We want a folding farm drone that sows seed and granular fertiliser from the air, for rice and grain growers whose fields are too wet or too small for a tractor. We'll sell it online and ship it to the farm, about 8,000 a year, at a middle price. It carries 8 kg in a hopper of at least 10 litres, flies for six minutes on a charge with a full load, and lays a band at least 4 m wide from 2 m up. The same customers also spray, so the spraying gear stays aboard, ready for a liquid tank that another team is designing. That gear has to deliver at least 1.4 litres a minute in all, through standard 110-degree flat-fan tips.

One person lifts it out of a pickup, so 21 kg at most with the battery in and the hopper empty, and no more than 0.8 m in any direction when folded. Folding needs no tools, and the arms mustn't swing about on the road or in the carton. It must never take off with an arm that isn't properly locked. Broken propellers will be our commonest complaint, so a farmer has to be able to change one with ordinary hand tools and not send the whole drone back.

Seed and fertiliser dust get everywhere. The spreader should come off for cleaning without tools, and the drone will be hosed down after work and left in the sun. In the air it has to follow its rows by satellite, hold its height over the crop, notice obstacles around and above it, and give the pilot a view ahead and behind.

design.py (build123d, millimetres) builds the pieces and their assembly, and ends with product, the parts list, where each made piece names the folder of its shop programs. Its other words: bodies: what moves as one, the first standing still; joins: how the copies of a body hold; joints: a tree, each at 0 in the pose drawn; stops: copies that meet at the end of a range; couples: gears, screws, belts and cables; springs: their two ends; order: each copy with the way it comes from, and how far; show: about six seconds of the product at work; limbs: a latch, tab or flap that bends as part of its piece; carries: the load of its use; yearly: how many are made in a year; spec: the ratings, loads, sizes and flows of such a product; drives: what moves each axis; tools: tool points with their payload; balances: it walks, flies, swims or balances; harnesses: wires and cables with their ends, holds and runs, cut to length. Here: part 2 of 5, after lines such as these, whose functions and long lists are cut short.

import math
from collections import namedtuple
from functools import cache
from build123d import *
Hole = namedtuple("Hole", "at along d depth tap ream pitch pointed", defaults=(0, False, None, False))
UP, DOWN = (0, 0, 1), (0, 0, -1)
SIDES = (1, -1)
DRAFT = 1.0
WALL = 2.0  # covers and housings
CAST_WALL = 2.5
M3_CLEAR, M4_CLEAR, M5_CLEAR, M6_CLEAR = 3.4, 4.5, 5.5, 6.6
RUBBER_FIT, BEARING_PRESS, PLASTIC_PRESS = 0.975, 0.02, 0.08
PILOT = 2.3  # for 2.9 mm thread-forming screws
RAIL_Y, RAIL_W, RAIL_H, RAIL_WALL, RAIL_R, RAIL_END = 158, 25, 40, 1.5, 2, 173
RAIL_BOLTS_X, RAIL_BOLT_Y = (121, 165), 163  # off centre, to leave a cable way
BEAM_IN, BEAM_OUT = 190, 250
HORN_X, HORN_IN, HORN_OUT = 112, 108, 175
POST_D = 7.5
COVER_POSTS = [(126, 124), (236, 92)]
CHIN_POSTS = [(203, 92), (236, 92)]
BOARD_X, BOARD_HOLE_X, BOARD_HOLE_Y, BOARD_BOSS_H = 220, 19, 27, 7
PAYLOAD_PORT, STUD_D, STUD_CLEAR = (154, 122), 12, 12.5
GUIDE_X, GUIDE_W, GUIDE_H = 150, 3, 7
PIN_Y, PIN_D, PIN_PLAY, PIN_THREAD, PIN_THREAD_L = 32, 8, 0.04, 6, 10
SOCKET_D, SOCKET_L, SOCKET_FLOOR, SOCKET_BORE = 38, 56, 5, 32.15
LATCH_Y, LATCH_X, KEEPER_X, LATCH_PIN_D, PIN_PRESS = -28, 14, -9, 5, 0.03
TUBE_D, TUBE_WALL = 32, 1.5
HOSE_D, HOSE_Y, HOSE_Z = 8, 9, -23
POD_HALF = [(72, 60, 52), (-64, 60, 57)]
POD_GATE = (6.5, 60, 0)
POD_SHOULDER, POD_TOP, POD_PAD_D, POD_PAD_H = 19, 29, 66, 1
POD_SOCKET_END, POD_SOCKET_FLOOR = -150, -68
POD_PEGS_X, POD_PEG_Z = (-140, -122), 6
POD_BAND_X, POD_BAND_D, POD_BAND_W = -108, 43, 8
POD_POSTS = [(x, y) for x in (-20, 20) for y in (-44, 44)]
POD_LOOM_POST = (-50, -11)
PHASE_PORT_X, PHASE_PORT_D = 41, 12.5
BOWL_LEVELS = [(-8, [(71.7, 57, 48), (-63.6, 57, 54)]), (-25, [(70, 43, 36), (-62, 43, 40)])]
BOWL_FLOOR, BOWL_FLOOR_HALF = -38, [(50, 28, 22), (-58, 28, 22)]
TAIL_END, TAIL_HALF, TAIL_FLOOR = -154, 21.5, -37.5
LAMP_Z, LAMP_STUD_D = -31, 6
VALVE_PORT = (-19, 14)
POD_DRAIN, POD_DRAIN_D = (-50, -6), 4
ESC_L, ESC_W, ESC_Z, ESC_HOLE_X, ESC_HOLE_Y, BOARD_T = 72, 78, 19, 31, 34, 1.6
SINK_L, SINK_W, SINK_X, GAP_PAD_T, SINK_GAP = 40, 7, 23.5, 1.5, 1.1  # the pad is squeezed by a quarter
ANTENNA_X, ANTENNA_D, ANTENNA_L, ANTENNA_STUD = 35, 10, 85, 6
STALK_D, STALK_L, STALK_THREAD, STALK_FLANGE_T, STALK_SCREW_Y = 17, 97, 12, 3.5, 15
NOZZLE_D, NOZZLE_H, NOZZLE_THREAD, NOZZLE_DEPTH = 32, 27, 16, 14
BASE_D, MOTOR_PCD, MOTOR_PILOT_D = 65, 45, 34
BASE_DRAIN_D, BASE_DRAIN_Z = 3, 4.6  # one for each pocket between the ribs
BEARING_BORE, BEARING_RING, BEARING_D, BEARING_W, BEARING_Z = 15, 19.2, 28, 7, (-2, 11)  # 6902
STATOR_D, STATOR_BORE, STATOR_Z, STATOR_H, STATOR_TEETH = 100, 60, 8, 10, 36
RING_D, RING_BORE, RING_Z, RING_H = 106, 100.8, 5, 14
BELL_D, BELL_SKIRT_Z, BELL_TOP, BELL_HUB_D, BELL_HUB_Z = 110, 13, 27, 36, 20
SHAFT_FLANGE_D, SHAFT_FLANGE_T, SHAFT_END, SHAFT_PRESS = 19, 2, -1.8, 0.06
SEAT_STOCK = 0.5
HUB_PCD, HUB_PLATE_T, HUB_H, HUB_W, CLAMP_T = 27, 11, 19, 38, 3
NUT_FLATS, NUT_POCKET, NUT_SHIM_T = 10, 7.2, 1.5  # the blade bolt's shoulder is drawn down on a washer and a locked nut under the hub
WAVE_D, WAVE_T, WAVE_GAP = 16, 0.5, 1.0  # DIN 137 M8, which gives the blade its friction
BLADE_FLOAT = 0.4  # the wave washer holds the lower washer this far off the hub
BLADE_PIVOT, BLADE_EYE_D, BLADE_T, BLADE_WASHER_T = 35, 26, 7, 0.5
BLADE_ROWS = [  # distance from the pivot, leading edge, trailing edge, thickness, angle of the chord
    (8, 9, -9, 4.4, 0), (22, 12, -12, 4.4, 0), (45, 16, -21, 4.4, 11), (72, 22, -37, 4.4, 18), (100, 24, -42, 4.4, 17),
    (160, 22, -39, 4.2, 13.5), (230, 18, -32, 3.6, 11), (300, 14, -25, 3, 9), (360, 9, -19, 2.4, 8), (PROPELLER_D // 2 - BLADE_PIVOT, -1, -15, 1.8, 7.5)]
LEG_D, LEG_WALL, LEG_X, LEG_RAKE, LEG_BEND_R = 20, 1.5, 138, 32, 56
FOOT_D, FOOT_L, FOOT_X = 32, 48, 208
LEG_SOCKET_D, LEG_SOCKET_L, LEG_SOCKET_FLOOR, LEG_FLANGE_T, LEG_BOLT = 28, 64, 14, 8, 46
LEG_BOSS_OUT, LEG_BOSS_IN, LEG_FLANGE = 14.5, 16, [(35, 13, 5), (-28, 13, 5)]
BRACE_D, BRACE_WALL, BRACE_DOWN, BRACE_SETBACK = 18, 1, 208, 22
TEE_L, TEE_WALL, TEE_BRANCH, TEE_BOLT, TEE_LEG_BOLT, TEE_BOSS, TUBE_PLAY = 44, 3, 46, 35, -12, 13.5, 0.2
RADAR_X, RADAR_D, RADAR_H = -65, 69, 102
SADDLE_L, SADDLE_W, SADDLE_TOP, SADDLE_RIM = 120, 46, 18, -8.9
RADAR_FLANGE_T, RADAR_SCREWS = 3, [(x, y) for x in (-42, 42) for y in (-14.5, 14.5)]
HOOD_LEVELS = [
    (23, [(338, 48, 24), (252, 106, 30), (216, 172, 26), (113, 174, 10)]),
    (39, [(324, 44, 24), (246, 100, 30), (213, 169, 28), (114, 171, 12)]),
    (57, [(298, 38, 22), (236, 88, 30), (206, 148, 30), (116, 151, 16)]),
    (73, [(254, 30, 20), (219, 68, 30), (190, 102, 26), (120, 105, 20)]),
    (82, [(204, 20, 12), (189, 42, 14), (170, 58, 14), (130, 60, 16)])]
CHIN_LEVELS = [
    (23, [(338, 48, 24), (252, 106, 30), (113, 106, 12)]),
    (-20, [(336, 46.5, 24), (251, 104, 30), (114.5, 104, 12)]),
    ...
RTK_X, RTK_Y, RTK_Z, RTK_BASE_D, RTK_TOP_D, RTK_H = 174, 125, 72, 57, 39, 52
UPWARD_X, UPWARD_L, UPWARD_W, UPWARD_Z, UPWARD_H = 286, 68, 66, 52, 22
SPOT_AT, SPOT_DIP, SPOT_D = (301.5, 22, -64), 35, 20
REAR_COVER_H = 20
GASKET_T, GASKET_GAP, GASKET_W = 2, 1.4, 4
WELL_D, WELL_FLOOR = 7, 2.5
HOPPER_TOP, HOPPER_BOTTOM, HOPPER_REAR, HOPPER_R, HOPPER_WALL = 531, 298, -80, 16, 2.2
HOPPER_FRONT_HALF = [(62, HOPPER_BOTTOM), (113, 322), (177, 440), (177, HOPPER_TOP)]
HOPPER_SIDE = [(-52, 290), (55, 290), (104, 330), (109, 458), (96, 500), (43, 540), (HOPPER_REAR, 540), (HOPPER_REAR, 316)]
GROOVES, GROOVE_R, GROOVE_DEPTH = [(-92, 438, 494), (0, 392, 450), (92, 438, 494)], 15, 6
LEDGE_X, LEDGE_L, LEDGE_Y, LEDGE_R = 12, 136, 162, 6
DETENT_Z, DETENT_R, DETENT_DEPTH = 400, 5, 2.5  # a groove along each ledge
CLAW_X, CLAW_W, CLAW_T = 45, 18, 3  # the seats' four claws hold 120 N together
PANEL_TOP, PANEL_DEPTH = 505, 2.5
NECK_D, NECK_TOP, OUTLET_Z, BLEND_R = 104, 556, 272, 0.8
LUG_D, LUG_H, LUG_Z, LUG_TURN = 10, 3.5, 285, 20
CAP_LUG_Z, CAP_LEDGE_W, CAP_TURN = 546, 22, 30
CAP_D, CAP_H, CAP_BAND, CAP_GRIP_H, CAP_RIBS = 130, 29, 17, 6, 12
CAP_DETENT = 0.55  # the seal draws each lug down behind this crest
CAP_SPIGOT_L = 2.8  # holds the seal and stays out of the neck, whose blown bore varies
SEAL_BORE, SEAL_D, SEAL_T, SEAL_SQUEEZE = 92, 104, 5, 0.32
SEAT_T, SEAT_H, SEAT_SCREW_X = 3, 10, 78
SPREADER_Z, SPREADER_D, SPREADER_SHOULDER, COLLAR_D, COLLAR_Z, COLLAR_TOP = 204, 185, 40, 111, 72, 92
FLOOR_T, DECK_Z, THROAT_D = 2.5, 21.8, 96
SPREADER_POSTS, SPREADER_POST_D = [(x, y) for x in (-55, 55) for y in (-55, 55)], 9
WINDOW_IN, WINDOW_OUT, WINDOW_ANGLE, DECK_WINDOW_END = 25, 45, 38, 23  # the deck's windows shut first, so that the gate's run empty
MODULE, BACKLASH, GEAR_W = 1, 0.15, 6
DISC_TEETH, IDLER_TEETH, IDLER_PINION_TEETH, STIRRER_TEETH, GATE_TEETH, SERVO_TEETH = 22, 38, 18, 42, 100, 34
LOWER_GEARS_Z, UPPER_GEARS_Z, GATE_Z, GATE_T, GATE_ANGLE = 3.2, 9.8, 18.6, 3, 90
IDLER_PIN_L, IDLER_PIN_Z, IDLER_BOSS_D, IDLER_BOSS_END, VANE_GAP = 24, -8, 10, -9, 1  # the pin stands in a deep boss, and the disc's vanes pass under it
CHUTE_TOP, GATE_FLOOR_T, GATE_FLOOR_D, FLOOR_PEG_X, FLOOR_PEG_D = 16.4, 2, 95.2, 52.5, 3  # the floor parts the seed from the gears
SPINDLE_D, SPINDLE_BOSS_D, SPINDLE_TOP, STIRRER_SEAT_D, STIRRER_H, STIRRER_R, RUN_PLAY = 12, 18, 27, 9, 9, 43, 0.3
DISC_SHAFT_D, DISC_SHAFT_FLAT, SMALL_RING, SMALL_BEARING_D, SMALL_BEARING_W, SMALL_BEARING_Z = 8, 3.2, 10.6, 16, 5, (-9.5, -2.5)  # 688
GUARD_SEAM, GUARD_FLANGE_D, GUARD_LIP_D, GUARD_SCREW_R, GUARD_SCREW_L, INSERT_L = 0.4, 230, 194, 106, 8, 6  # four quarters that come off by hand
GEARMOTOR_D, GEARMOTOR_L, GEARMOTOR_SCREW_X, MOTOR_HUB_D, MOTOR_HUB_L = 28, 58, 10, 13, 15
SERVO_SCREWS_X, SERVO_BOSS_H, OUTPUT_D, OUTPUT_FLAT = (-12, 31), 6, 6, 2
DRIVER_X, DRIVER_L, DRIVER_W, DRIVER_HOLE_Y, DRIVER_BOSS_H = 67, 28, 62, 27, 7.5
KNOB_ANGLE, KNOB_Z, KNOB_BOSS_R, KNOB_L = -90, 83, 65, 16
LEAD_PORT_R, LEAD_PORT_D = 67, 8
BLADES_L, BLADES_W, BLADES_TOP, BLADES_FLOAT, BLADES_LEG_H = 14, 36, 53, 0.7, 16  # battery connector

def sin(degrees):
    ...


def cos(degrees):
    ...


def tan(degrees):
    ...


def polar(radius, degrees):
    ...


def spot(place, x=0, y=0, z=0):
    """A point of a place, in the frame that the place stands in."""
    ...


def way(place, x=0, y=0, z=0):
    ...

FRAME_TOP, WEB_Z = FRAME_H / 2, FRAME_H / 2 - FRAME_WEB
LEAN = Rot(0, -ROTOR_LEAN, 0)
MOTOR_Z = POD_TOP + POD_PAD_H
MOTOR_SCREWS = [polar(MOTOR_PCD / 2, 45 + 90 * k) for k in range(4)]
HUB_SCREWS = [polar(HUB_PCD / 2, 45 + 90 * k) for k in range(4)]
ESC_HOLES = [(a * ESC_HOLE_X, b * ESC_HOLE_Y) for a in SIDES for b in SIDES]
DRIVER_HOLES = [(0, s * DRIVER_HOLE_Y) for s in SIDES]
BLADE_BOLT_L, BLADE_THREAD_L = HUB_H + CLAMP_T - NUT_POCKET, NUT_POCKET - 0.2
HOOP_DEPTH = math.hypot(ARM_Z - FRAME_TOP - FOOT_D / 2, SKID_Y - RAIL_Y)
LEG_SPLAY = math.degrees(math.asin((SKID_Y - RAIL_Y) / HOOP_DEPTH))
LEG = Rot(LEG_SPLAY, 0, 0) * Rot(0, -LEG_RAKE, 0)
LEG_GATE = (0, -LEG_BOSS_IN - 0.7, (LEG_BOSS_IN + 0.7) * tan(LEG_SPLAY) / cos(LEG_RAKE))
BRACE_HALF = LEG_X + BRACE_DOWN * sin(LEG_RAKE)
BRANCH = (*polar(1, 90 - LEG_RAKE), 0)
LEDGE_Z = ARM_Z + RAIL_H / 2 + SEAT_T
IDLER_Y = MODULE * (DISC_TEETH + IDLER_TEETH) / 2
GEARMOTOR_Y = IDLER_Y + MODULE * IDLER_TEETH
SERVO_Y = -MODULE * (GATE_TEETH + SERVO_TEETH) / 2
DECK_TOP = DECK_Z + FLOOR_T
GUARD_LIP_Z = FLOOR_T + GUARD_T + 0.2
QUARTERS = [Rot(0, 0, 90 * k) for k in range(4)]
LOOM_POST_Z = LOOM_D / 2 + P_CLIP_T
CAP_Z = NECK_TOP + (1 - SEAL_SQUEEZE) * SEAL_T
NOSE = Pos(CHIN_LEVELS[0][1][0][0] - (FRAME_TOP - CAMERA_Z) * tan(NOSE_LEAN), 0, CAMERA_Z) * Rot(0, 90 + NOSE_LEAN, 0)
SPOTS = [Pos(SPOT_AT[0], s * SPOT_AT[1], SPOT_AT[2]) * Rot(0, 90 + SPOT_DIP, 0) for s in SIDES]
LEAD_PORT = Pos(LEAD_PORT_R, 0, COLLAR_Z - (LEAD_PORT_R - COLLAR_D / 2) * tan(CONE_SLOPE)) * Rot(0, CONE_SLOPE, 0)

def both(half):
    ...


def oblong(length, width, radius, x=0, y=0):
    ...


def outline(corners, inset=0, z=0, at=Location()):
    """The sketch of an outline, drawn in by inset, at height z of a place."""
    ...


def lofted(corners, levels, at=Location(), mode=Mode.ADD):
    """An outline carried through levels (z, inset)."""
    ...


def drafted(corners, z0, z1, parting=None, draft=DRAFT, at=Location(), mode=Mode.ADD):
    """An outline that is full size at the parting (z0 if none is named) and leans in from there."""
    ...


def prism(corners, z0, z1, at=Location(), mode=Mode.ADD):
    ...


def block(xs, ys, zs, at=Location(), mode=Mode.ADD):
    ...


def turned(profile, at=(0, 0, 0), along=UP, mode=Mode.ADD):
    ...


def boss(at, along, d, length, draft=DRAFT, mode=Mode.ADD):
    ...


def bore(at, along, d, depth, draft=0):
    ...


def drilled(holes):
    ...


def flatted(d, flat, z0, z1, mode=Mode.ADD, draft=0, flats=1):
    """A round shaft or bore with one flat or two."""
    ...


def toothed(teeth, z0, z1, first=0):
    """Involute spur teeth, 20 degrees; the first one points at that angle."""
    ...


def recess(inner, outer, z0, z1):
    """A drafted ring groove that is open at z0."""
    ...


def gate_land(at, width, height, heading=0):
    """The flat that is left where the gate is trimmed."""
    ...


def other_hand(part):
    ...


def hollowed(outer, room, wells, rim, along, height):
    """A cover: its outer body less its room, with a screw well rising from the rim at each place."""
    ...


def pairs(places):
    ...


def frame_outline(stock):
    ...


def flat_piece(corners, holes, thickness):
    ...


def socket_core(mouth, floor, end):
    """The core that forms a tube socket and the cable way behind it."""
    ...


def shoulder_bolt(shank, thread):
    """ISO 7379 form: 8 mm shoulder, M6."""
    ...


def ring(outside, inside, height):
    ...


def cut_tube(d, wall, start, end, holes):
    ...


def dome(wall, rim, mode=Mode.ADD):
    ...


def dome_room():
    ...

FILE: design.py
@cache
def motor_mount_casting():
    with BuildPart() as inside:
        for x, y in POD_POSTS:
            boss((x, y, 0), UP, POST_D - 1, 35, -DRAFT)
        for x, y in ESC_HOLES:
            boss((x, y, ESC_Z), UP, POST_D - 1, 16, -2)
        boss((*POD_LOOM_POST, LOOM_POST_Z), UP, POST_D - 1, 35, -DRAFT)
        drafted(oblong(SINK_W, SINK_L, 1.5, SINK_X), ESC_Z + SINK_GAP, 35, draft=-2)  # heat sink of the speed controller
        dome(CAST_WALL / 2, -12, Mode.INTERSECT)
    with BuildPart() as band:
        turned([(0, -0.6), (POD_BAND_D / 2, 0), (POD_BAND_D / 2, POD_BAND_W), (0, POD_BAND_W + 0.6)], (POD_BAND_X, 0, 0), (1, 0, 0))
        split(bisect_by=Plane.XY)
    with BuildPart() as mount:
        dome(0, 0)
        boss(spot(LEAN, z=POD_TOP), way(LEAN, z=1), POD_PAD_D, POD_PAD_H + SEAT_STOCK, 15)
        boss((POD_SOCKET_END, 0, 0), (1, 0, 0), SOCKET_D, 100, 0)
        drafted(oblong(46, 3, 1, -78), 10, POD_BAND_D / 2 - 0.5, draft=2)
        drafted(oblong(POD_PEGS_X[1] - POD_PEGS_X[0] + 11, 2 * TAIL_HALF, 1.5, sum(POD_PEGS_X) / 2), 0, POD_PEG_Z + 4.5)  # lands for the peg screws
        add(band.part)
        add(dome_room(), mode=Mode.SUBTRACT)
        add(inside.part)
        gate_land(POD_GATE, 18, 2.4, 90)
        add(socket_core(POD_SOCKET_END, POD_SOCKET_FLOOR, -55), mode=Mode.SUBTRACT)
        bore((spot(LEAN, z=POD_TOP)[0], 0, MOTOR_Z + 3), DOWN, MOTOR_PILOT_D - 3, 9, -3)
    return mount.part


MOUNT_HOLES = [
    *[Hole((x, s * TAIL_HALF, POD_PEG_Z), (0, -s, 0), 4, 13, 10) for x in POD_PEGS_X for s in SIDES],
    *[Hole((x, y, 0), UP, 3, 11, 8) for x, y in POD_POSTS], Hole((*POD_LOOM_POST, LOOM_POST_Z), UP, 3, 11, 8),
    *[Hole((x, y, ESC_Z), UP, 3, 7, 5.3) for x, y in ESC_HOLES]]


def make_motor_mount():
    with BuildPart() as mount:
        add(motor_mount_casting())
        bore(spot(LEAN, z=MOTOR_Z), way(LEAN, z=1), POD_PAD_D + 4, 2)
        for x, y, d in [(0, 0, MOTOR_PILOT_D), (PHASE_PORT_X, 0, PHASE_PORT_D), *[(x, y, M4_CLEAR) for x, y in MOTOR_SCREWS]]:
            bore(spot(LEAN, x, y, MOTOR_Z), way(LEAN, z=-1), d, 5)
        bore((POD_SOCKET_END, 0, 0), (1, 0, 0), SOCKET_BORE, POD_SOCKET_FLOOR - POD_SOCKET_END)
        drilled(MOUNT_HOLES)
    return mount.part


@cache
def tub(wall):
    """The pod cover's outer body, or with a wall its room."""
    rim = 1 if wall else 0
    with BuildPart() as body:
        loft([outline(both(POD_HALF), wall - 0.3 * rim, rim), *[outline(both(half), 1.15 * wall, z + wall / 4) for z, half in BOWL_LEVELS],
              outline(both(BOWL_FLOOR_HALF), wall / 2, BOWL_FLOOR + wall, LEAN)], ruled=True)
        lofted(both([(-30, TAIL_HALF, 4), (TAIL_END, TAIL_HALF, 4)]), [(rim, wall), (TAIL_FLOOR + 2 + wall / 2, wall + 1.2), (TAIL_FLOOR + wall, wall / 2 + 3.2)])
    return body.part


POD_COVER_HOLES = [
    Hole(spot(LEAN, z=BOWL_FLOOR), way(LEAN, z=1), 18, 9),
    Hole(spot(LEAN, ANTENNA_X, 0, BOWL_FLOOR), way(LEAN, z=1), ANTENNA_STUD + 0.4, 6),  # a vent on the rear arms
    Hole(spot(LEAN, *POD_DRAIN, BOWL_FLOOR), way(LEAN, z=1), POD_DRAIN_D, 6),
    *[Hole(spot(LEAN, 0, s * STALK_SCREW_Y, BOWL_FLOOR), way(LEAN, z=1), PILOT, 12) for s in SIDES],
    Hole(spot(LEAN, *VALVE_PORT, BOWL_FLOOR), way(LEAN, z=1), LEAD_PORT_D, 6),
    Hole((TAIL_END, HOSE_Y, HOSE_Z), (1, 0, 0), HOSE_D + 1, 7),
    Hole((TAIL_END, -3, LAMP_Z), (1, 0, 0), LAMP_STUD_D, 6)]


@cache
def pod_cover_moulding():
    with BuildPart() as cover:
        hollowed(tub(0), tub(WALL), POD_POSTS, 0, DOWN, 40)
        for s in SIDES:
            boss(spot(LEAN, 0, s * STALK_SCREW_Y, BOWL_FLOOR + 1), UP, 6.4, 7, 2)
        bore((TAIL_END - 1, 0, 0), (1, 0, 0), TUBE_D + 0.6, 6)
        gate_land(POD_GATE, 5, -1.2, 90)
    return cover.part


def make_pod_cover():
    with BuildPart() as cover:
        add(pod_cover_moulding())
        drilled(POD_COVER_HOLES)
    return cover.part


STALK_HOLES = [Hole((0, 0, 0), DOWN, STALK_THREAD, 16, 10, pitch=1.0), Hole((0, 0, -STALK_L), UP, STALK_THREAD, 16, 10, pitch=1.0)]


@cache
def stalk_moulding():
    with BuildPart() as stalk:
        drafted(oblong(24, 2 * STALK_SCREW_Y + 10, 9), 0, -STALK_FLANGE_T, draft=2)
        boss((0, 0, 0), DOWN, STALK_D + 1, STALK_L, 0.6)
        for along in (UP, DOWN):
            bore((0, 0, -STALK_L / 2), along, STALK_THREAD - 2.2, STALK_L / 2, -0.6)
        for s in SIDES:
            bore((0, s * STALK_SCREW_Y, 0), DOWN, 3.2, STALK_FLANGE_T)
    return stalk.part


def make_nozzle_stalk():
    with BuildPart() as stalk:
        add(stalk_moulding())
        drilled(STALK_HOLES)
    return stalk.part


NOZZLE_CAP_HOLES = [Hole((0, 0, 0), DOWN, NOZZLE_THREAD, NOZZLE_DEPTH, 8, pitch=1.0)]


@cache
def nozzle_cap_moulding():
    middle = -NOZZLE_H / 2
    with BuildPart() as cap:
        for k in range(6):  # grip fins
            drafted(oblong(NOZZLE_D + 4, 2.4, 0), -NOZZLE_H, 0, middle, at=Rot(0, 0, 30 * k))
        with Locations((0, 0, middle)):
            Sphere(NOZZLE_D / 2, rotation=(0, 0, 15), mode=Mode.INTERSECT)
        turned([(0, 0), (10.2, 0), (10.5, middle), (9, -NOZZLE_H), (0, -NOZZLE_H)])
        turned([(0, 0), (7.5, 0), (7.3, -NOZZLE_DEPTH), (5.7, -NOZZLE_DEPTH), (5.7, -NOZZLE_DEPTH - 2.5), (7, -NOZZLE_DEPTH - 2.5), (7.3, -NOZZLE_H), (0, -NOZZLE_H)], mode=Mode.SUBTRACT)
    return cap.part


def make_nozzle_cap():
    with BuildPart() as cap:
        add(nozzle_cap_moulding())
        drilled(NOZZLE_CAP_HOLES)
    return cap.part


# Motor and propeller

BASE_TOP = BEARING_Z[1] + BEARING_W
BASE_HOLES = [*[Hole((x, y, 0), UP, 4, 12, 9.5) for x, y in MOTOR_SCREWS],
              *[Hole(spot(quarter, BASE_D / 2, 0, BASE_DRAIN_Z), way(quarter, -1), BASE_DRAIN_D, 8) for quarter in QUARTERS]]


@cache
def motor_base_casting():
    seat, bearing, pilot, low = STATOR_BORE / 2 + SEAT_STOCK, BEARING_D / 2 - SEAT_STOCK, MOTOR_PILOT_D / 2 - 0.1, BEARING_Z[0]
    with BuildPart() as base:
        turned([(bearing + 0.2, low + 0.8), (bearing + 1, low), (pilot - 0.2, low), (pilot, 0), (BASE_D / 2, 0), (BASE_D / 2 - 0.3, STATOR_Z + SEAT_STOCK), (seat + 0.1, STATOR_Z + SEAT_STOCK),
                (seat - 0.2, BASE_TOP - 0.8), (seat - 1, BASE_TOP), (28.2, BASE_TOP),
                (27.5, 3), (17.5, 3), (17.2, STATOR_Z), (16.8, BASE_TOP), (bearing + 1, BASE_TOP), (bearing + 0.2, BASE_TOP - 0.8), (bearing - 0.2, BEARING_Z[1] + SEAT_STOCK), (12.2, BEARING_Z[1] + SEAT_STOCK),
                (11.9, low + BEARING_W - SEAT_STOCK), (bearing - 0.2, low + BEARING_W - SEAT_STOCK)])
        for k in range(4):
            drafted(oblong(13, 8, 0, MOTOR_PCD / 2), 2, 7.5, draft=3, at=Rot(0, 0, 45 + 90 * k))
        gate_land((0, BASE_D / 2, 0), 4.5, 2.4, 90)
    return base.part


def make_motor_base():
    with BuildPart() as base:
        add(motor_base_casting())
        turned([(STATOR_BORE / 2 - 0.02, STATOR_Z), (40, STATOR_Z), (40, BASE_TOP), (STATOR_BORE / 2 - 0.02, BASE_TOP)], mode=Mode.SUBTRACT)
        for z in BEARING_Z:
            bore((0, 0, z), UP, BEARING_D - BEARING_PRESS, BEARING_W)
        drilled(BASE_HOLES)
    return base.part


BELL_HOLES = [Hole((x, y, BELL_TOP), DOWN, 4, 11, 8.5) for x, y in HUB_SCREWS]


@cache
def motor_bell_casting():
    rim, seat, under, ledge = BELL_D / 2, RING_D / 2 - SEAT_STOCK, BELL_TOP - CAST_WALL, RING_Z + RING_H - SEAT_STOCK
    top = BELL_TOP + SEAT_STOCK
    with BuildPart() as bell:
        turned([(7.2, BASE_TOP), (9.3, BASE_TOP), (9.6, BELL_HUB_Z), (BELL_HUB_D / 2 - 0.5, BELL_HUB_Z), (BELL_HUB_D / 2, under), (50, under), (51.4, under - 1.5), (51.6, ledge), (seat - 0.1, ledge),
                (seat + 0.2, BELL_SKIRT_Z + 0.7), (seat + 0.9, BELL_SKIRT_Z), (rim, BELL_SKIRT_Z), (rim - 0.3, BELL_TOP - 1.5), (rim - 2.3, top), (8.4, top), (6.8, BELL_TOP - 1.1)])
        gate_land((0, rim, BELL_SKIRT_Z), 6, 2.5, 90)
        for k in range(8):  # cooling vents
            drafted([(45, 12.5, 3), (23, 4, 2), (23, -4, 2), (45, -12.5, 3)], top, under - 0.1, draft=-5, at=Rot(0, 0, 22.5 + 45 * k), mode=Mode.SUBTRACT)
    return bell.part


def make_motor_bell():
    with BuildPart() as bell:
        add(motor_bell_casting())
        turned([(45, RING_Z), (RING_D / 2 + 0.02, RING_Z), (RING_D / 2 + 0.02, RING_Z + RING_H), (45, RING_Z + RING_H)], mode=Mode.SUBTRACT)
        bore((0, 0, BELL_TOP), DOWN, BEARING_BORE, 12)
        bore((0, 0, BELL_TOP), UP, BELL_D, 2 * SEAT_STOCK)  # propeller seat
        drilled(BELL_HOLES)
    return bell.part


SHAFT_HOLE = Hole((0, 0, SHAFT_END), UP, 6, 17, 13)
SHAFT_PROFILE = [(BEARING_BORE / 2 - 0.5, SHAFT_END), (BEARING_BORE / 2, SHAFT_END + 0.5), (BEARING_BORE / 2, BASE_TOP), ((BEARING_BORE + SHAFT_PRESS) / 2, BASE_TOP + 0.5),
                 ((BEARING_BORE + SHAFT_PRESS) / 2, BELL_TOP), (SHAFT_FLANGE_D / 2, BELL_TOP), (SHAFT_FLANGE_D / 2, BELL_TOP + SHAFT_FLANGE_T)]


def make_motor_shaft():
    with BuildPart() as shaft:
        turned([(0, SHAFT_END), *SHAFT_PROFILE, (0, BELL_TOP + SHAFT_FLANGE_T)])
        drilled([SHAFT_HOLE])
    return shaft.part


HUB_OUTLINE = both([(BLADE_PIVOT + 12, 11, 9), (0, HUB_W / 2 + 2, 40), (-BLADE_PIVOT - 12, 11, 9)])
HUB_LAND_R, HUB_LAND_Z, WAVE_SEAT_D = BELL_HUB_D / 2 + 0.5, HUB_PLATE_T - BLADE_FLOAT, WAVE_D + 0.5
HUB_HOLES = [*[Hole((x, y, HUB_H), DOWN, M4_CLEAR, HUB_H + 3) for x, y in HUB_SCREWS],
             Hole((0, 0, HUB_H), DOWN, SHAFT_FLANGE_D + 0.05, HUB_H + 7, ream=True),
             *[Hole((s * BLADE_PIVOT, 0, HUB_PLATE_T), DOWN, PIN_D, HUB_PLATE_T - 2, ream=True) for s in SIDES]]
CLAMP_HOLES = [*[(x, y, M4_CLEAR) for x, y in HUB_SCREWS], *[(s * BLADE_PIVOT, 0, PIN_D + 0.05) for s in SIDES], (0, 0, 10)]


@cache
def propeller_hub_casting():
    low, land, top = -2 * SEAT_STOCK, HUB_LAND_Z + SEAT_STOCK, HUB_H + SEAT_STOCK
    with BuildPart() as hub:
        drafted(HUB_OUTLINE, low, land, draft=1.5)
        boss((0, 0, land), UP, BELL_HUB_D, top - land, 2)
        bore((0, 0, low), UP, SHAFT_FLANGE_D - 0.6, top - low, 2)
        for s in SIDES:
            drafted([(*polar((NUT_FLATS / 2 + 0.3) / cos(30), 60 * k), 0.6) for k in range(6)], low, NUT_POCKET, draft=1.5, at=Pos(s * BLADE_PIVOT, 0), mode=Mode.SUBTRACT)
            bore((s * BLADE_PIVOT, 0, low), UP, PIN_D - 0.6, land - low, 2)
            drafted(oblong(8, 22, 2, s * 22), low, HUB_PLATE_T - 3.5, draft=3, mode=Mode.SUBTRACT)
        for k, (x, y) in enumerate(HUB_SCREWS):
            bore((x, y, low), UP, 4.2, top - low, 1.5)
            bore((*polar(HUB_PCD / 2 + 0.5, 90 * k), low), UP, 3.5, HUB_PLATE_T, 2)
    return hub.part


def make_propeller_hub():
    with BuildPart() as hub:
        add(propeller_hub_casting())
        turned([(0, 0), (60, 0), (60, HUB_LAND_Z), (HUB_LAND_R, HUB_LAND_Z), (HUB_LAND_R, HUB_H), (0, HUB_H)], mode=Mode.INTERSECT)
        for s in SIDES:
            bore((s * BLADE_PIVOT, 0, HUB_PLATE_T), DOWN, WAVE_SEAT_D, WAVE_GAP)
        drilled(HUB_HOLES)
    return hub.part


def make_clamp_plate():
    return flat_piece(HUB_OUTLINE, CLAMP_HOLES, CLAMP_T)


def blade_stations(count=32):
    """The blade's rows at even steps, on curves that never overshoot them."""
    rates = [[(v - u) / (b[0] - a[0]) for u, v in zip(a, b)] for a, b in zip(BLADE_ROWS, BLADE_ROWS[1:])]
    slopes = [rates[0], *([2 * p * q / (p + q) if p * q > 0 else 0 for p, q in zip(a, b)] for a, b in zip(rates, rates[1:])), rates[-1]]
    for i in range(count):
        x = BLADE_ROWS[0][0] + (BLADE_ROWS[-1][0] - BLADE_ROWS[0][0]) * i / (count - 1)
        k = min(sum(row[0] <= x for row in BLADE_ROWS), len(rates)) - 1
        h = BLADE_ROWS[k + 1][0] - BLADE_ROWS[k][0]
        t = (x - BLADE_ROWS[k][0]) / h
        yield [(1 + 2 * t) * (1 - t) ** 2 * a + t * (1 - t) ** 2 * h * p + t * t * (3 - 2 * t) * b + t * t * (t - 1) * h * q
               for a, b, p, q in zip(BLADE_ROWS[k], BLADE_ROWS[k + 1], slopes[k], slopes[k + 1])]


def aerofoil(x, leading, trailing, thickness, angle):
    points = []
    for turn in range(-90, 270, 15):
        y = (leading + trailing) / 2 + (leading - trailing) / 2 * cos(turn)
        camber = 0.03 * (leading - trailing) * min(angle / 5, 1) * sin(turn) ** 2
        points.append(Vector(x, y, y * tan(angle) + camber + thickness / 2 * sin(turn) * (0.97 + 0.25 * cos(turn))))
    return Face(Wire([Edge.make_spline(points, periodic=True, parameters=list(range(len(points) + 1)))]))


@cache
def make_ccw_blade():
    with BuildPart() as blade:
        loft([aerofoil(*row) for row in blade_stations()])
        drafted(both([(19, 12.8, 2), (-BLADE_EYE_D / 2, BLADE_EYE_D / 2, 12.5)]), -BLADE_T / 2, BLADE_T / 2, 0, 2)
        bore((0, 0, -BLADE_T / 2), UP, PIN_D + 0.2, BLADE_T)
        for k in range(8):  # the root is cored out
            for along in (UP, DOWN):
                bore((*polar(8.7, 22.5 + 45 * k), along[2]), along, 3.6, BLADE_T, -2)
        for x, y in ((14.5, -7), (14.5, 0), (14.5, 7), (9.5, -9), (9.5, 9)):
            for along in (UP, DOWN):
                bore((x, y, along[2] * 1.8), along, 4, BLADE_T, -2)
    return blade.part


def make_cw_blade():
    return other_hand(make_ccw_blade())


def make_blade_bolt():
    return shoulder_bolt(BLADE_BOLT_L, BLADE_THREAD_L)


# Landing gear

ACROSS = (0, -1, 0)
HOOP_LEGS = {s: Pos(s * LEG_X, 0, 0) * Rot(0, -s * LEG_RAKE, 0) for s in SIDES}
HOOP_HOLES = [Hole(spot(HOOP_LEGS[s], 0, LEG_D / 2, -down), ACROSS, 4.2, LEG_D + 3) for s in SIDES for down in (LEG_BOLT, BRACE_DOWN - TEE_LEG_BOLT)]


def make_skid_hoop():
    tops = [spot(HOOP_LEGS[s], z=-LEG_SOCKET_FLOOR) for s in SIDES]
    with BuildPart() as hoop:
        with BuildLine() as path:
            FilletPolyline(tops[0], *[spot(HOOP_LEGS[s], z=-HOOP_DEPTH / cos(LEG_RAKE)) for s in SIDES], tops[1], radius=LEG_BEND_R)
        with BuildSketch(Plane(tops[0], z_dir=way(HOOP_LEGS[1], z=-1))):
            Circle(LEG_D / 2)
            Circle(LEG_D / 2 - LEG_WALL, mode=Mode.SUBTRACT)
        sweep(path=path.wire())
        drilled(HOOP_HOLES)
    return hoop.part


BRACE_HOLES = [*[Hole((s * (BRACE_HALF - TEE_BOLT), BRACE_D / 2, 0), ACROSS, 4.2, BRACE_D + 3) for s in SIDES],
               Hole((-RADAR_X, *polar(BRACE_D / 2, 90 - LEG_SPLAY)), (0, *polar(-1, 90 - LEG_SPLAY)), 3, 4)]


def make_brace():
    return cut_tube(BRACE_D, BRACE_WALL, BRACE_SETBACK - BRACE_HALF, BRACE_HALF - BRACE_SETBACK, BRACE_HOLES)


@cache
def leg_socket_casting():
    """Z runs up the leg; the flange lies level under the rail."""
    level, flange = LEG.inverse(), both(LEG_FLANGE)
    sunk = Pos(0, 0, -LEG_FLANGE_T / way(LEG, z=1)[2]) * level
    with BuildPart() as socket:
        boss((0, 0, -LEG_SOCKET_L), UP, LEG_SOCKET_D - 2.5, LEG_SOCKET_L + 12, -0.8)
        for s, reach in ((1, LEG_BOSS_OUT), (-1, LEG_BOSS_IN)):  # lands for the cross bolt
            drafted(oblong(8, 6, 1, 0, s * (reach - 3 - 8 * tan(0.8))), -LEG_BOLT - 8, 8, draft=-0.8)
        block((-2.5, 2.5), (0, 1.5), (-2.2, 1), Pos(LEG_GATE) * Rot(0, LEG_RAKE, 0))  # gate land
        block((-60, 60), (-40, 40), (0, 60), level, Mode.SUBTRACT)
        loft([outline(flange, 0, 0, level), outline(flange, 0.3, 0, sunk)], ruled=True)
        turned([(0, -LEG_SOCKET_L), (LEG_D / 2 + 0.6, -LEG_SOCKET_L), (LEG_D / 2 - 0.2, 1.4 - LEG_SOCKET_L),
                (LEG_D / 2 - 1, -LEG_SOCKET_FLOOR - 0.4), (7.6, -LEG_SOCKET_FLOOR - 0.4), (7, 10), (0, 10)], mode=Mode.SUBTRACT)
    return socket.part


def leg_socket_holes(side):
    level = LEG.inverse()
    holes = [*[Hole(spot(level, x - LEG_X, RAIL_BOLT_Y - RAIL_Y), way(level, z=-1), 5, 12.5, 9.7) for x in RAIL_BOLTS_X],
             Hole((0, LEG_BOSS_OUT + 0.1, -LEG_BOLT), ACROSS, M4_CLEAR, 8), Hole((0, -LEG_BOSS_IN - 0.1, -LEG_BOLT), (0, 1, 0), 4, 11, 8)]
    return [h._replace(at=(h.at[0], side * h.at[1], h.at[2]), along=(h.along[0], side * h.along[1], h.along[2])) for h in holes]


@cache
def make_left_leg_socket():
    with BuildPart() as socket:
        add(leg_socket_casting())
        bore((0, 0, -LEG_SOCKET_L), UP, LEG_D + TUBE_PLAY, LEG_SOCKET_L - LEG_SOCKET_FLOOR)
        drilled(leg_socket_holes(1))
    return socket.part


def make_right_leg_socket():
    return other_hand(make_left_leg_socket())


TEE_BOLTS = [(TEE_LEG_BOLT, 0), polar(TEE_BOLT, 90 - LEG_RAKE)]


def tee_cores():
    """The cores of the leg bore's two ends; the lower one also forms the fork that the brace is laid into."""
    r, branch = (BRACE_D + TUBE_PLAY / 2) / 2, Plane((0, 0, 0), x_dir=UP, z_dir=BRANCH)
    with BuildPart() as upper:
        boss((0, 0, 0), (1, 0, 0), LEG_D + TUBE_PLAY / 2, 90, -0.55)
    with BuildPart() as lower:
        with BuildSketch(branch):
            Circle(r)
            Polygon((-r, 0), (-r - 2.2, -110), (r + 2.2, -110), (r, 0), align=None)
        extrude(amount=TEE_BRANCH + 2)
        boss((-TEE_L / 2 - 2, 0, 0), (1, 0, 0), LEG_D + 2 * TEE_WALL + 0.2, TEE_L + 10, -0.6, Mode.SUBTRACT)
        boss((0, 0, 0), (-1, 0, 0), LEG_D + TUBE_PLAY / 2, 90, -0.55)
        block((-TEE_L, -TEE_L / 2 - 8), (0, 40), (-r, r))
    return [upper.part, lower.part]


def make_brace_tee():
    with BuildPart() as tee:
        r = LEG_D / 2 + TEE_WALL
        turned([(0, -TEE_L / 2 - 1), (r, -TEE_L / 2), (r, TEE_L / 2), (0, TEE_L / 2 + 1)], along=(1, 0, 0))
        turned([(0, 0), (BRACE_D / 2 + TEE_WALL, 0), (BRACE_D / 2 + TEE_WALL, TEE_BRANCH), (0, TEE_BRANCH + 1)], along=BRANCH)
        drafted(oblong(TEE_BRANCH - 4, 8, 0, TEE_BRANCH / 2 + 2, 4), -BRACE_D / 2 - TEE_WALL + 0.3, BRACE_D / 2 + TEE_WALL - 0.3, 0, at=Rot(0, 0, 90 - LEG_RAKE))
        for x, y in TEE_BOLTS:
            for along in (UP, DOWN):
                boss((x, y, 0), along, 10, TEE_BOSS, 2)
            bore((x, y, -TEE_BOSS), UP, M4_CLEAR, 2 * TEE_BOSS)
        add(tee_cores(), mode=Mode.SUBTRACT)
    return tee.part


def make_skid_foot():
    r, end = FOOT_D / 2, FOOT_L / 2
    half = [(RUBBER_FIT * LEG_D / 2, end), (r - 3.5, end), (r, end - 5), (r, 8), (r - 1, 7), (r - 1, 5.5), (r, 4.5)]
    with BuildPart() as foot:
        turned(half + [(radius, -z) for radius, z in reversed(half)], along=(1, 0, 0))
    return foot.part


def brace_channel():
    with BuildPart() as channel:
        with BuildSketch(Plane.YZ):
            Circle(BRACE_D / 2)
            Polygon((-BRACE_D / 2, 0), (-BRACE_D / 2 - 0.3, -12), (BRACE_D / 2 + 0.3, -12), (BRACE_D / 2, 0), align=None)
        extrude(amount=SADDLE_L, both=True)
    return channel.part


def make_radar_saddle():
    plan = oblong(SADDLE_L, SADDLE_W, 7)
    with BuildPart() as saddle:
        lofted(plan, [(SADDLE_RIM, 0), (SADDLE_TOP - 1.5, 0.6), (SADDLE_TOP, 2)])
        lofted(plan, [(SADDLE_RIM, WALL), (SADDLE_TOP - CAST_WALL, WALL + 0.6)], mode=Mode.SUBTRACT)
        for x, y in RADAR_SCREWS:
            boss((x, y, SADDLE_TOP - 1), DOWN, 8.8, SADDLE_TOP - 1 - SADDLE_RIM, 0.6)
        for x in sorted({x for x, _ in RADAR_SCREWS}):
            drafted(oblong(2.2, SADDLE_W - 2.5, 0, x), SADDLE_TOP - 2, SADDLE_RIM + 2, draft=0.6)
        for x, y in RADAR_SCREWS:
            bore((x, y, SADDLE_RIM), UP, 3.4, SADDLE_TOP - SADDLE_RIM - WALL, 0.55)
        boss((0, 0, SADDLE_TOP - 1), DOWN, 6.8, SADDLE_TOP - BRACE_D / 2 + 1)  # for the screw whose tip pegs it to the brace
        bore((0, 0, SADDLE_TOP), DOWN, PILOT, SADDLE_TOP, 0.55)
        add(brace_channel(), mode=Mode.SUBTRACT)
    return saddle.part


# Covers

@cache
def hood_body(wall):
    """The hood's outer body, or with a wall its room."""
    radar = oblong(UPWARD_L + 2, UPWARD_W + 2, 9, UPWARD_X)
    sinks = (0.5, 0.35, 0.7, 0.95, 1)
    insets = (0.9, 1, 0.9, 0.9, 0.9)
    with BuildPart() as body:
        loft([outline(both(half), wall * inset, z - wall * sink) for (z, half), inset, sink in zip(HOOD_LEVELS, insets, sinks)])
        for s in SIDES:  # antenna pedestals
            turned([(0, 34), (40 - wall, 34), (RTK_BASE_D / 2 + 1 - 0.8 * wall, RTK_Z - wall), (0, RTK_Z - wall)], (RTK_X, s * RTK_Y, 0))
            boss((RTK_X, s * RTK_Y, RTK_Z - wall), UP, RTK_BASE_D + 4 + wall, 20, -30, Mode.SUBTRACT)
        lofted(radar, [(27 - wall, wall - 2), (UPWARD_Z - wall, wall)])
        lofted(radar, [(UPWARD_Z - wall, -1 - wall), (90, -4 - wall)], mode=Mode.SUBTRACT)
    return body.part


HOOD_STUDS = [*[(RTK_X, s * RTK_Y, RTK_Z) for s in SIDES], (UPWARD_X, 0, UPWARD_Z)]


def make_hood():
    with BuildPart() as hood:
        hollowed(hood_body(0), hood_body(WALL), pairs(COVER_POSTS), FRAME_TOP, UP, 60)
        for stud in HOOD_STUDS:
            bore(stud, DOWN, STUD_CLEAR, WALL + 1)
    return hood.part


@cache
def chin_body(wall):
    lifts = (0.5, 0, 0.4, 0.7, 0.9, 1)
    sections = [outline(both(half), wall * (1 if k < 3 else 0.9), z + wall * lift) for k, ((z, half), lift) in enumerate(zip(CHIN_LEVELS, lifts))]
    with BuildPart() as body:
        loft(sections[:2], ruled=True)
        loft(sections[1:])
    return body.part


CHIN_HOLES = [Hole(spot(NOSE, z=0.5), way(NOSE, z=-1), STUD_CLEAR, 8), *[Hole(spot(place, z=5), way(place, z=-1), SPOT_D + 0.2, 20) for place in SPOTS]]


def frame_notches():
    with BuildPart() as notch:
        for x, width in ((BOARD_X, BEAM_OUT - BEAM_IN), (GUIDE_X, GUIDE_W + 1)):
            drafted(oblong(width + 0.6, 2 * HORN_OUT, 0, x), -FRAME_TOP, FRAME_TOP + 1, draft=-DRAFT)
    return notch.part


@cache
def chin_moulding():
    with BuildPart() as chin:
        hollowed(chin_body(0), chin_body(WALL), pairs(CHIN_POSTS), -FRAME_TOP, DOWN, 70)
        add(frame_notches(), mode=Mode.SUBTRACT)
        for k in range(-2, 3):  # drain and air slots
            prism(oblong(24, 3, 1.4, 146, 12 * k), CHIN_LEVELS[-1][0] - 1, CHIN_LEVELS[-1][0] + 3, mode=Mode.SUBTRACT)
    return chin.part


def make_chin():
    with BuildPart() as chin:
        add(chin_moulding())
        drilled(CHIN_HOLES)
    return chin.part


REAR_COVER_PLAN = frame_outline(-1.5)


@cache
def rear_cover_body(wall):
    with BuildPart() as body:
        lofted(REAR_COVER_PLAN, [(GASKET_GAP - wall / 2, 1 + wall), (REAR_COVER_H - 7 - 0.4 * wall, wall + 1.45), (REAR_COVER_H - wall, 7.5 + 0.5 * wall)])
    return body.part

def make_rear_cover():
    with BuildPart() as cover:
        for x, y in pairs(COVER_POSTS):  # feet that limit the gasket's squeeze
            boss((x, y, 0), UP, WELL_D + 2 * WALL, WELL_FLOOR, -DRAFT)
        hollowed(rear_cover_body(0), rear_cover_body(WALL), pairs(COVER_POSTS), 0, UP, REAR_COVER_H)
        prism(oblong(BLADES_L + 1, BLADES_W + 1, 2, BOARD_X), REAR_COVER_H - 3, REAR_COVER_H, mode=Mode.SUBTRACT)
    return cover.part


def drawn_in(corners, inset):
    """The corners of an outline that is drawn in by inset."""
    sharp = outline([(x, y, 0) for x, y, _ in corners], inset).vertices()
    return [(*[round(v, 2) for v in tuple(sharp.sort_by_distance((x, y, 0))[0])[:2]], max(r - inset, 1.5)) for x, y, r in corners]


COVER_GASKET = REAR_COVER_PLAN, drawn_in(REAR_COVER_PLAN, GASKET_W)
CONNECTOR_GASKET = oblong(BLADES_L + 4 * GASKET_W, BLADES_W + 4 * GASKET_W, 6), oblong(BLADES_L - 0.4, BLADES_W - 0.4, 1.5)


def gasket(outside, inside):
    with BuildPart() as sheet:
        prism(outside, 0, GASKET_T)
        prism(inside, 0, GASKET_T, mode=Mode.SUBTRACT)
    return sheet.part


def make_cover_gasket():
    return gasket(*COVER_GASKET)


def make_connector_gasket():
    return gasket(*CONNECTOR_GASKET)


# Hopper

@cache
def hopper_body(wall, past=0):
    """The hopper's outer body, or with a wall its room; past lengthens both necks."""
    ahead = HOPPER_FRONT_HALF + [(-y, z) for y, z in reversed(HOPPER_FRONT_HALF)]
    facets = [((0, *a), (s * tan(DRAFT) * math.dist(a, b), b[1] - a[1], a[0] - b[0])) for a, b in zip(ahead, ahead[1:] + ahead[:1]) for s in SIDES]
    facets += [((a[0], 0, a[1]), (b[1] - a[1], 0, a[0] - b[0])) for a, b in zip(HOPPER_SIDE, HOPPER_SIDE[1:] + HOPPER_SIDE[:1]) if a[1] != b[1]]
    with BuildPart() as ledge:
        block((LEDGE_X - LEDGE_L / 2 + wall, LEDGE_X + LEDGE_L / 2 - wall), (wall - LEDGE_Y, LEDGE_Y - wall), (LEDGE_Z + wall, 460))
        fillet(ledge.edges(), LEDGE_R - wall)
    with BuildPart() as necks:
        with Locations((0, 0, (NECK_TOP + OUTLET_Z) / 2)):
            Cylinder(NECK_D / 2 - wall, NECK_TOP - OUTLET_Z + 2 * past, rotation=(0, 0, 90))
    with BuildPart() as lugs:
        for s in SIDES:
            for z in (LUG_Z, CAP_LUG_Z):
                boss((s * (NECK_D / 2 - 5), 0, z), (s, 0, 0), LUG_D - 2 * wall, 5 + LUG_H - wall, 2)
    with BuildPart() as body:
        block((-200, 200), (-300, 300), (200, 600))
        for point, normal in facets:
            split(bisect_by=Plane(point, z_dir=normal).offset(-HOPPER_R), keep=Keep.BOTTOM)
        offset(amount=HOPPER_R - wall, kind=Kind.ARC)
        for feature, radius in ((ledge.part, LEDGE_R / 2), (necks.part, BLEND_R), (lugs.part, 0)):
            before = body.part
            add(feature)
            if radius + wall:
                fillet(new_edges(before, feature, combined=body.part), radius + wall)
        for y, low, high in GROOVES:
            with BuildSketch(Plane.YZ.offset(HOPPER_REAR + GROOVE_DEPTH - GROOVE_R)):
                with Locations((y, (low + high) / 2)):
                    SlotCenterToCenter(high - low, 2 * (GROOVE_R + wall), rotation=90)
                split(bisect_by=Plane.YZ.offset(y))
            revolve(axis=Axis((HOPPER_REAR + GROOVE_DEPTH - GROOVE_R, y, 0), UP), mode=Mode.SUBTRACT)
        for s in SIDES:
            bore((LEDGE_X - LEDGE_L / 2 - 1, s * (LEDGE_Y + DETENT_R - DETENT_DEPTH), DETENT_Z), (1, 0, 0), 2 * (DETENT_R + wall), LEDGE_L + 2)
            with BuildSketch(Plane.YZ):  # the sunk side panel
                floor, top = HOPPER_FRONT_HALF[-1][0] - PANEL_DEPTH - wall, PANEL_TOP + 0.3 * wall
                Polygon(*[(s * y, z) for y, z in [(floor, DETENT_Z), (floor + 6, DETENT_Z), (floor + 6, top + 9), (floor, top)][::s]], align=None)
            extrude(amount=LEDGE_L, both=True, mode=Mode.SUBTRACT)
    return body.part


HOPPER_HOLES = [Hole((*polar(NECK_D / 2, KNOB_ANGLE), SPREADER_Z + KNOB_Z), (*polar(-1, KNOB_ANGLE), 0), M5_CLEAR, 6)]  # for the lock knob's tip


def make_hopper():
    with BuildPart() as hopper:
        add(hopper_body(0))
        add(hopper_body(HOPPER_WALL, 1), mode=Mode.SUBTRACT)
        drilled(HOPPER_HOLES)
    return hopper.part


def cap_window():
    """The core that reaches through the cap's top to form a bayonet ramp."""
    low, high, skirt = CAP_LUG_Z - LUG_D / 2 - 3.85 - CAP_Z, FLOOR_T + 1, NECK_D / 2 + LUG_H + 0.5
    with BuildPart() as window:
        turned([(NECK_D / 2 + 0.2, low), (skirt + 0.4, low), (skirt + 0.7, high), (NECK_D / 2 - 0.1, high)])
        drafted(oblong(20, CAP_LEDGE_W / 2 + 8.4, 0, skirt, 4 - CAP_LEDGE_W / 4), low, high, draft=-DRAFT, mode=Mode.INTERSECT)
    return window.part


def make_hopper_cap():
    """Z = 0 is the face that presses the seal."""
    r, skirt, spigot, top = CAP_D / 2, NECK_D / 2 + LUG_H + 0.5, SEAL_BORE / 2 + 0.8, FLOOR_T
    ledge, half = CAP_LUG_Z - LUG_D / 2 + 0.15 - CAP_Z, CAP_LEDGE_W / 2
    with BuildPart() as band:
        turned([(NECK_D / 2 + 0.3, ledge - 4), (skirt + 0.5, ledge - 4), (skirt + 0.5, ledge + 3), (NECK_D / 2 + 0.4, ledge + 3)])
    with BuildPart() as ramp:
        with BuildSketch(Plane.YZ):
            Polygon((-half, ledge - 4), (8, ledge - 4), (7.9, ledge + 3), (5.2, ledge + 3), (5, ledge), (-1.2, ledge), (-2.6, ledge + CAP_DETENT), (-3.6, ledge + CAP_DETENT),
                    (0.1 - half, ledge - 2.4), align=None)
        extrude(amount=r)
        add(band.part, mode=Mode.INTERSECT)
    with BuildPart() as cap:
        turned([(0, 0), (spigot - 1.8, 0), (spigot - 1.6, -CAP_SPIGOT_L), (spigot - 0.6, -CAP_SPIGOT_L), (spigot - 0.04, 0.6 - CAP_SPIGOT_L), (spigot, 0),
                (skirt, 0), (skirt + 0.26, top - CAP_H), (skirt + 2.2, top - CAP_H), (skirt + 2.6, 0), (r - 4.5, 0), (r - 2.4, -3), (r - 2, top - CAP_BAND), (r, top - CAP_BAND),
                (r - 0.4, -2), (r - 3.5, top), (0, top)])
        for k in range(4):  # grips
            drafted(oblong(20, 2.6, 1, r - 15), top, top + CAP_GRIP_H, draft=2, at=Rot(0, 0, 45 + 90 * k))
        for k in range(CAP_RIBS):
            drafted(oblong(3, 4, 1, r), top - CAP_BAND, -3, draft=2, at=Rot(0, 0, 360 * (k + 0.5) / CAP_RIBS))
        for turn in (0, 180):
            add(cap_window().moved(Rot(0, 0, turn)), mode=Mode.SUBTRACT)
            add(ramp.part.moved(Rot(0, 0, turn)))
    return cap.part


def make_cap_seal():
    return ring(SEAL_D, SEAL_BORE, SEAL_T)


CLAW_Y, CLAW_H = LEDGE_Y + 0.4 - RAIL_Y, DETENT_Z - LEDGE_Z + SEAT_T


def make_hopper_seat():
    pocket = oblong(LEDGE_L + 0.8, 40, LEDGE_R, 0, CLAW_Y - 20)
    nose, back = CLAW_Y - DETENT_DEPTH + 0.1, CLAW_Y + CLAW_T
    claw = [(CLAW_Y, 1, 0), (back + 0.5, 1, 0), (back, CLAW_H + 7, 1), (CLAW_Y + 1.5, CLAW_H + 7, 0), (nose, CLAW_H + 1.5, 1), (nose, CLAW_H - 2, 1), (CLAW_Y, CLAW_H - 4.4, 0)]
    with BuildPart() as claws:
        prism(claw, -CLAW_W, CLAW_W, Plane.YZ.location)
        drafted(oblong(CLAW_W, RAIL_W, 0), 0, CLAW_H + 8, mode=Mode.INTERSECT)
    with BuildPart() as seat:
        lofted(pocket, [(0, -CAST_WALL - 0.2), (SEAT_H, -CAST_WALL)])
        drafted(pocket, SEAT_T, SEAT_H, draft=-4, mode=Mode.SUBTRACT)
        prism(oblong(200, 60, 0), 0, SEAT_T)
        drafted(oblong(2 * SEAT_SCREW_X + 12, RAIL_W - 2, 3), 0, SEAT_H, mode=Mode.INTERSECT)
        for s in SIDES:
            bore((s * SEAT_SCREW_X, RAIL_BOLT_Y - RAIL_Y, 0), UP, 3.2, SEAT_T)
            drafted(oblong(CLAW_W + 6, RAIL_W, 0, s * CLAW_X), SEAT_T, SEAT_H, draft=-2, mode=Mode.SUBTRACT)
            add(claws.part.moved(Pos(s * CLAW_X, 0)))
    return seat.part


# Spreader

def windows(z0, z1, inset=0, draft=0, mode=Mode.SUBTRACT, end=WINDOW_ANGLE):
    middle, half = (end - WINDOW_ANGLE) / 2, (end + WINDOW_ANGLE) / 2
    window = [(*polar(radius, middle + s * a * half), 2 if abs(a) == 1 else blend) for radius, s, blend in ((WINDOW_OUT, 1, 20), (WINDOW_IN + 1, -1, 12)) for a in (-1, -1 / 3, 1 / 3, 1)]
    for turn in (0, 180):
        lofted(window, [(z0, inset), (z1, inset + abs(z1 - z0) * tan(draft))], Rot(0, 0, turn), mode)


def bayonet_slot():
    """The level leg of a bayonet slot, formed from the side."""
    with BuildPart() as slot:
        entry = COLLAR_D / 2 * sin(LUG_TURN)
        drafted(oblong(entry + LUG_D + 2, LUG_D + 0.2, 4, entry / 2 + 0.8, LUG_Z - SPREADER_Z - 0.25), 42, 125, draft=-DRAFT, at=Plane.YZ.location)
    return slot.part


HOUSING_HOLES = [Hole((*polar(KNOB_BOSS_R + 0.5, KNOB_ANGLE), KNOB_Z), (*polar(-1, KNOB_ANGLE), 0), 5, 18.5, 15.5), Hole(spot(LEAD_PORT, z=1), way(LEAD_PORT, z=-1), LEAD_PORT_D, 7)]


@cache
def housing_moulding():
    r, collar, throat, seat, ledge = SPREADER_D / 2, COLLAR_D / 2, THROAT_D / 2, NECK_D / 2 + 0.3, OUTLET_Z - SPREADER_Z - 0.2
    tower = DECK_TOP + GEARMOTOR_L + 4
    with BuildPart() as room:
        turned([(throat + 1.6, 0), (r - WALL, 0), (r - WALL - 0.6, SPREADER_SHOULDER - 0.9), (collar + 4.4, ledge - WALL), (throat + 2.6, ledge - WALL)])
        boss((0, GEARMOTOR_Y, 0), UP, GEARMOTOR_D + 3.4, tower)
        turned([(0, ledge - WALL), (seat + 1.2, ledge - WALL), (seat + 1.5, COLLAR_TOP), (0, COLLAR_TOP)], mode=Mode.SUBTRACT)
        for x, y in SPREADER_POSTS:
            boss((x, y, DECK_TOP), UP, 7, 50, -0.6, Mode.SUBTRACT)
    with BuildPart() as housing:
        turned([(0, FLOOR_T), (r - 0.05, FLOOR_T), (r, GUARD_LIP_Z), (GUARD_LIP_D / 2, GUARD_LIP_Z), (GUARD_LIP_D / 2 - 0.05, GUARD_LIP_Z + WALL), (r, GUARD_LIP_Z + WALL),
                (r - 0.6, SPREADER_SHOULDER), (collar + 0.3, COLLAR_Z), (collar - 0.1, COLLAR_TOP), (0, COLLAR_TOP)])
        boss((0, GEARMOTOR_Y, DECK_TOP), UP, GEARMOTOR_D + 6.8, tower + WALL - DECK_TOP)  # motor tower
        boss((0, -seat, KNOB_Z), ACROSS, 10.5, KNOB_BOSS_R - seat)
        bore((0, -KNOB_BOSS_R, KNOB_Z), (0, 1, 0), 4, KNOB_BOSS_R - seat - 2.2, DRAFT)
        add(room.part, mode=Mode.SUBTRACT)
        turned([(0, 0), (throat + 4, 0), (throat + 4, DECK_TOP), (throat, DECK_TOP), (throat + 0.7, ledge), (seat, ledge), (seat + 0.3, COLLAR_TOP), (0, COLLAR_TOP)], mode=Mode.SUBTRACT)
        for x, y in SPREADER_POSTS:
            bore((x, y, DECK_TOP), UP, 2.8, 24, 0.5)
        for turn in (0, 180):
            add(bayonet_slot().moved(Rot(0, 0, turn)), mode=Mode.SUBTRACT)
            drafted(oblong(12, LUG_D + 1, 0, collar - 2), LUG_Z - SPREADER_Z, COLLAR_TOP + 1, draft=-3, at=Rot(0, 0, turn + LUG_TURN), mode=Mode.SUBTRACT)
    return housing.part


def make_spreader_housing():
    with BuildPart() as housing:
        add(housing_moulding())
        drilled(HOUSING_HOLES)
    return housing.part


@cache
def spreader_base_moulding():
    r, seat, low, idler = SPREADER_D / 2, SMALL_BEARING_D / 2, SMALL_BEARING_Z[0], IDLER_BOSS_D / 2
    with BuildPart() as base:
        turned([(6.6, low), (seat + 2.6, low), (seat + 2.8, 0), (GUARD_FLANGE_D / 2, 0), (GUARD_FLANGE_D / 2 - 0.05, FLOOR_T), (r - WALL - 0.3, FLOOR_T),
                (r - WALL - 0.5, FLOOR_T + 0.6), (r - WALL - 1.6, FLOOR_T + 0.6), (r - WALL - 1.8, FLOOR_T), (6.6, FLOOR_T)])
        for z, along in ((low, UP), (FLOOR_T, DOWN)):
            bore((0, 0, z), along, SMALL_BEARING_D - 0.6, SMALL_BEARING_W - 0.3, DRAFT)
        windows(1, CHUTE_TOP, -2, DRAFT, Mode.ADD)  # seed chutes
        windows(0, GATE_Z, -0.3, DRAFT)
        for s in SIDES:
            boss((s * FLOOR_PEG_X, 0, CHUTE_TOP + GATE_FLOOR_T - 0.2), DOWN, FLOOR_PEG_D, CHUTE_TOP, -DRAFT)
        for quarter in QUARTERS:  # for the inserts of the guard's screws
            boss(spot(quarter, GUARD_SCREW_R), DOWN, 9.5, INSERT_L - FLOOR_T, 2)
            bore(spot(quarter, GUARD_SCREW_R, 0, FLOOR_T), DOWN, 5, INSERT_L)
        for x, y in SPREADER_POSTS:
            boss((x, y, 1), UP, SPREADER_POST_D, DECK_Z - 1)
            bore((x, y, 0), UP, 4.3, DECK_Z, 0.6)
        turned([(0, IDLER_BOSS_END), (idler - 0.2, IDLER_BOSS_END), (idler, 0), (idler - 0.2, LOWER_GEARS_Z - 0.1), (0, LOWER_GEARS_Z - 0.1)], (0, IDLER_Y, 0))
        bore((0, IDLER_Y, IDLER_PIN_Z), UP, LATCH_PIN_D - PLASTIC_PRESS, LOWER_GEARS_Z - IDLER_PIN_Z)
        turned([(3.4, FLOOR_T), (5.2, FLOOR_T), (5, GATE_Z - 3.3), (3.6, GATE_Z - 3.3)], (0, SERVO_Y, 0))  # keeps the servo pinion up
    return base.part


def make_spreader_base():
    with BuildPart() as base:
        add(spreader_base_moulding())
        for z in SMALL_BEARING_Z:
            bore((0, 0, z), UP, SMALL_BEARING_D - PLASTIC_PRESS, SMALL_BEARING_W)
    return base.part


def make_spreader_deck():
    with BuildPart() as deck:
        turned([(0, CHUTE_TOP + GATE_FLOOR_T), (SPINDLE_BOSS_D / 2 - 0.05, CHUTE_TOP + GATE_FLOOR_T), (SPINDLE_BOSS_D / 2, DECK_Z), (SPREADER_D / 2 - 3, DECK_Z), (SPREADER_D / 2 - 3.05, DECK_TOP),
                (SPINDLE_BOSS_D / 2, DECK_TOP), (SPINDLE_BOSS_D / 2 - 0.3, SPINDLE_TOP - 0.2), (0, SPINDLE_TOP - 0.2)])
        for along in (UP, DOWN):
            bore((0, 0, DECK_Z), along, SPINDLE_D + RUN_PLAY, 12, -0.55)
        windows(DECK_Z, DECK_TOP, end=DECK_WINDOW_END)
        for x, y in SPREADER_POSTS[::3]:  # cups that locate it on two of the base's posts
            boss((x, y, DECK_Z), DOWN, SPREADER_POST_D + 3, 2.5, 2)
            bore((x, y, DECK_Z), DOWN, SPREADER_POST_D - 2 * (DECK_Z - 1) * tan(DRAFT) + 0.25, 2.5, -2)
        holes = [(0, GEARMOTOR_Y, 12.2), (0, SERVO_Y, 11), *[(s * GEARMOTOR_SCREW_X, GEARMOTOR_Y, M3_CLEAR) for s in SIDES], *[(x, y, 4) for x, y in SPREADER_POSTS]]
        for x, y, d in holes:
            bore((x, y, DECK_Z), UP, d, FLOOR_T)
        for x, y, height in [*[(x, SERVO_Y, SERVO_BOSS_H) for x in SERVO_SCREWS_X], *[(DRIVER_X, y, DRIVER_BOSS_H) for _, y in DRIVER_HOLES]]:
            boss((x, y, DECK_TOP), UP, 6.2, height)
            bore((x, y, DECK_TOP + height), DOWN, PILOT, height + 1.2)
    return deck.part


def make_gate_floor():
    with BuildPart() as floor:
        boss((0, 0, 0), UP, GATE_FLOOR_D, GATE_FLOOR_T)
        drafted(oblong(2 * FLOOR_PEG_X + 10, 12, 3), 0, GATE_FLOOR_T)
        windows(0, GATE_FLOOR_T, draft=-DRAFT)
        for x, d in ((0, SPINDLE_D + 0.6), *[(s * FLOOR_PEG_X, FLOOR_PEG_D + 0.15) for s in SIDES]):
            bore((x, 0, 0), UP, d, GATE_FLOOR_T, -DRAFT)
    return floor.part


def make_gate():
    with BuildPart() as gate:
        toothed(GATE_TEETH, 0, GATE_T, -90)
        windows(0, GATE_T)
        bore((0, 0, 0), UP, SPINDLE_BOSS_D + RUN_PLAY, GATE_T)
    return gate.part


def make_servo_pinion():
    with BuildPart() as pinion:
        toothed(SERVO_TEETH, 0, GATE_T, 90 + 180 / SERVO_TEETH)
        boss((0, 0, 0), DOWN, 11, 3)
        flatted(OUTPUT_D - BEARING_PRESS, OUTPUT_FLAT, -3, GATE_T, Mode.SUBTRACT, flats=2)  # a push fit: the flats drive it, and the base keeps it up
    return pinion.part


def make_motor_gear():
    with BuildPart() as gear:
        toothed(IDLER_TEETH, 0, GEAR_W, -90)
        recess(MOTOR_HUB_D / 2, IDLER_TEETH * MODULE / 2 - 3.5, GEAR_W, 2.6)
        boss((0, 0, GEAR_W), UP, MOTOR_HUB_D, MOTOR_HUB_L - GEAR_W)
        for z0, z1, draft in ((0, MOTOR_HUB_L / 2, 0), (MOTOR_HUB_L / 2, MOTOR_HUB_L, -0.6)):
            flatted(DISC_SHAFT_D - PLASTIC_PRESS, DISC_SHAFT_FLAT, z0, z1, Mode.SUBTRACT, draft)
    return gear.part
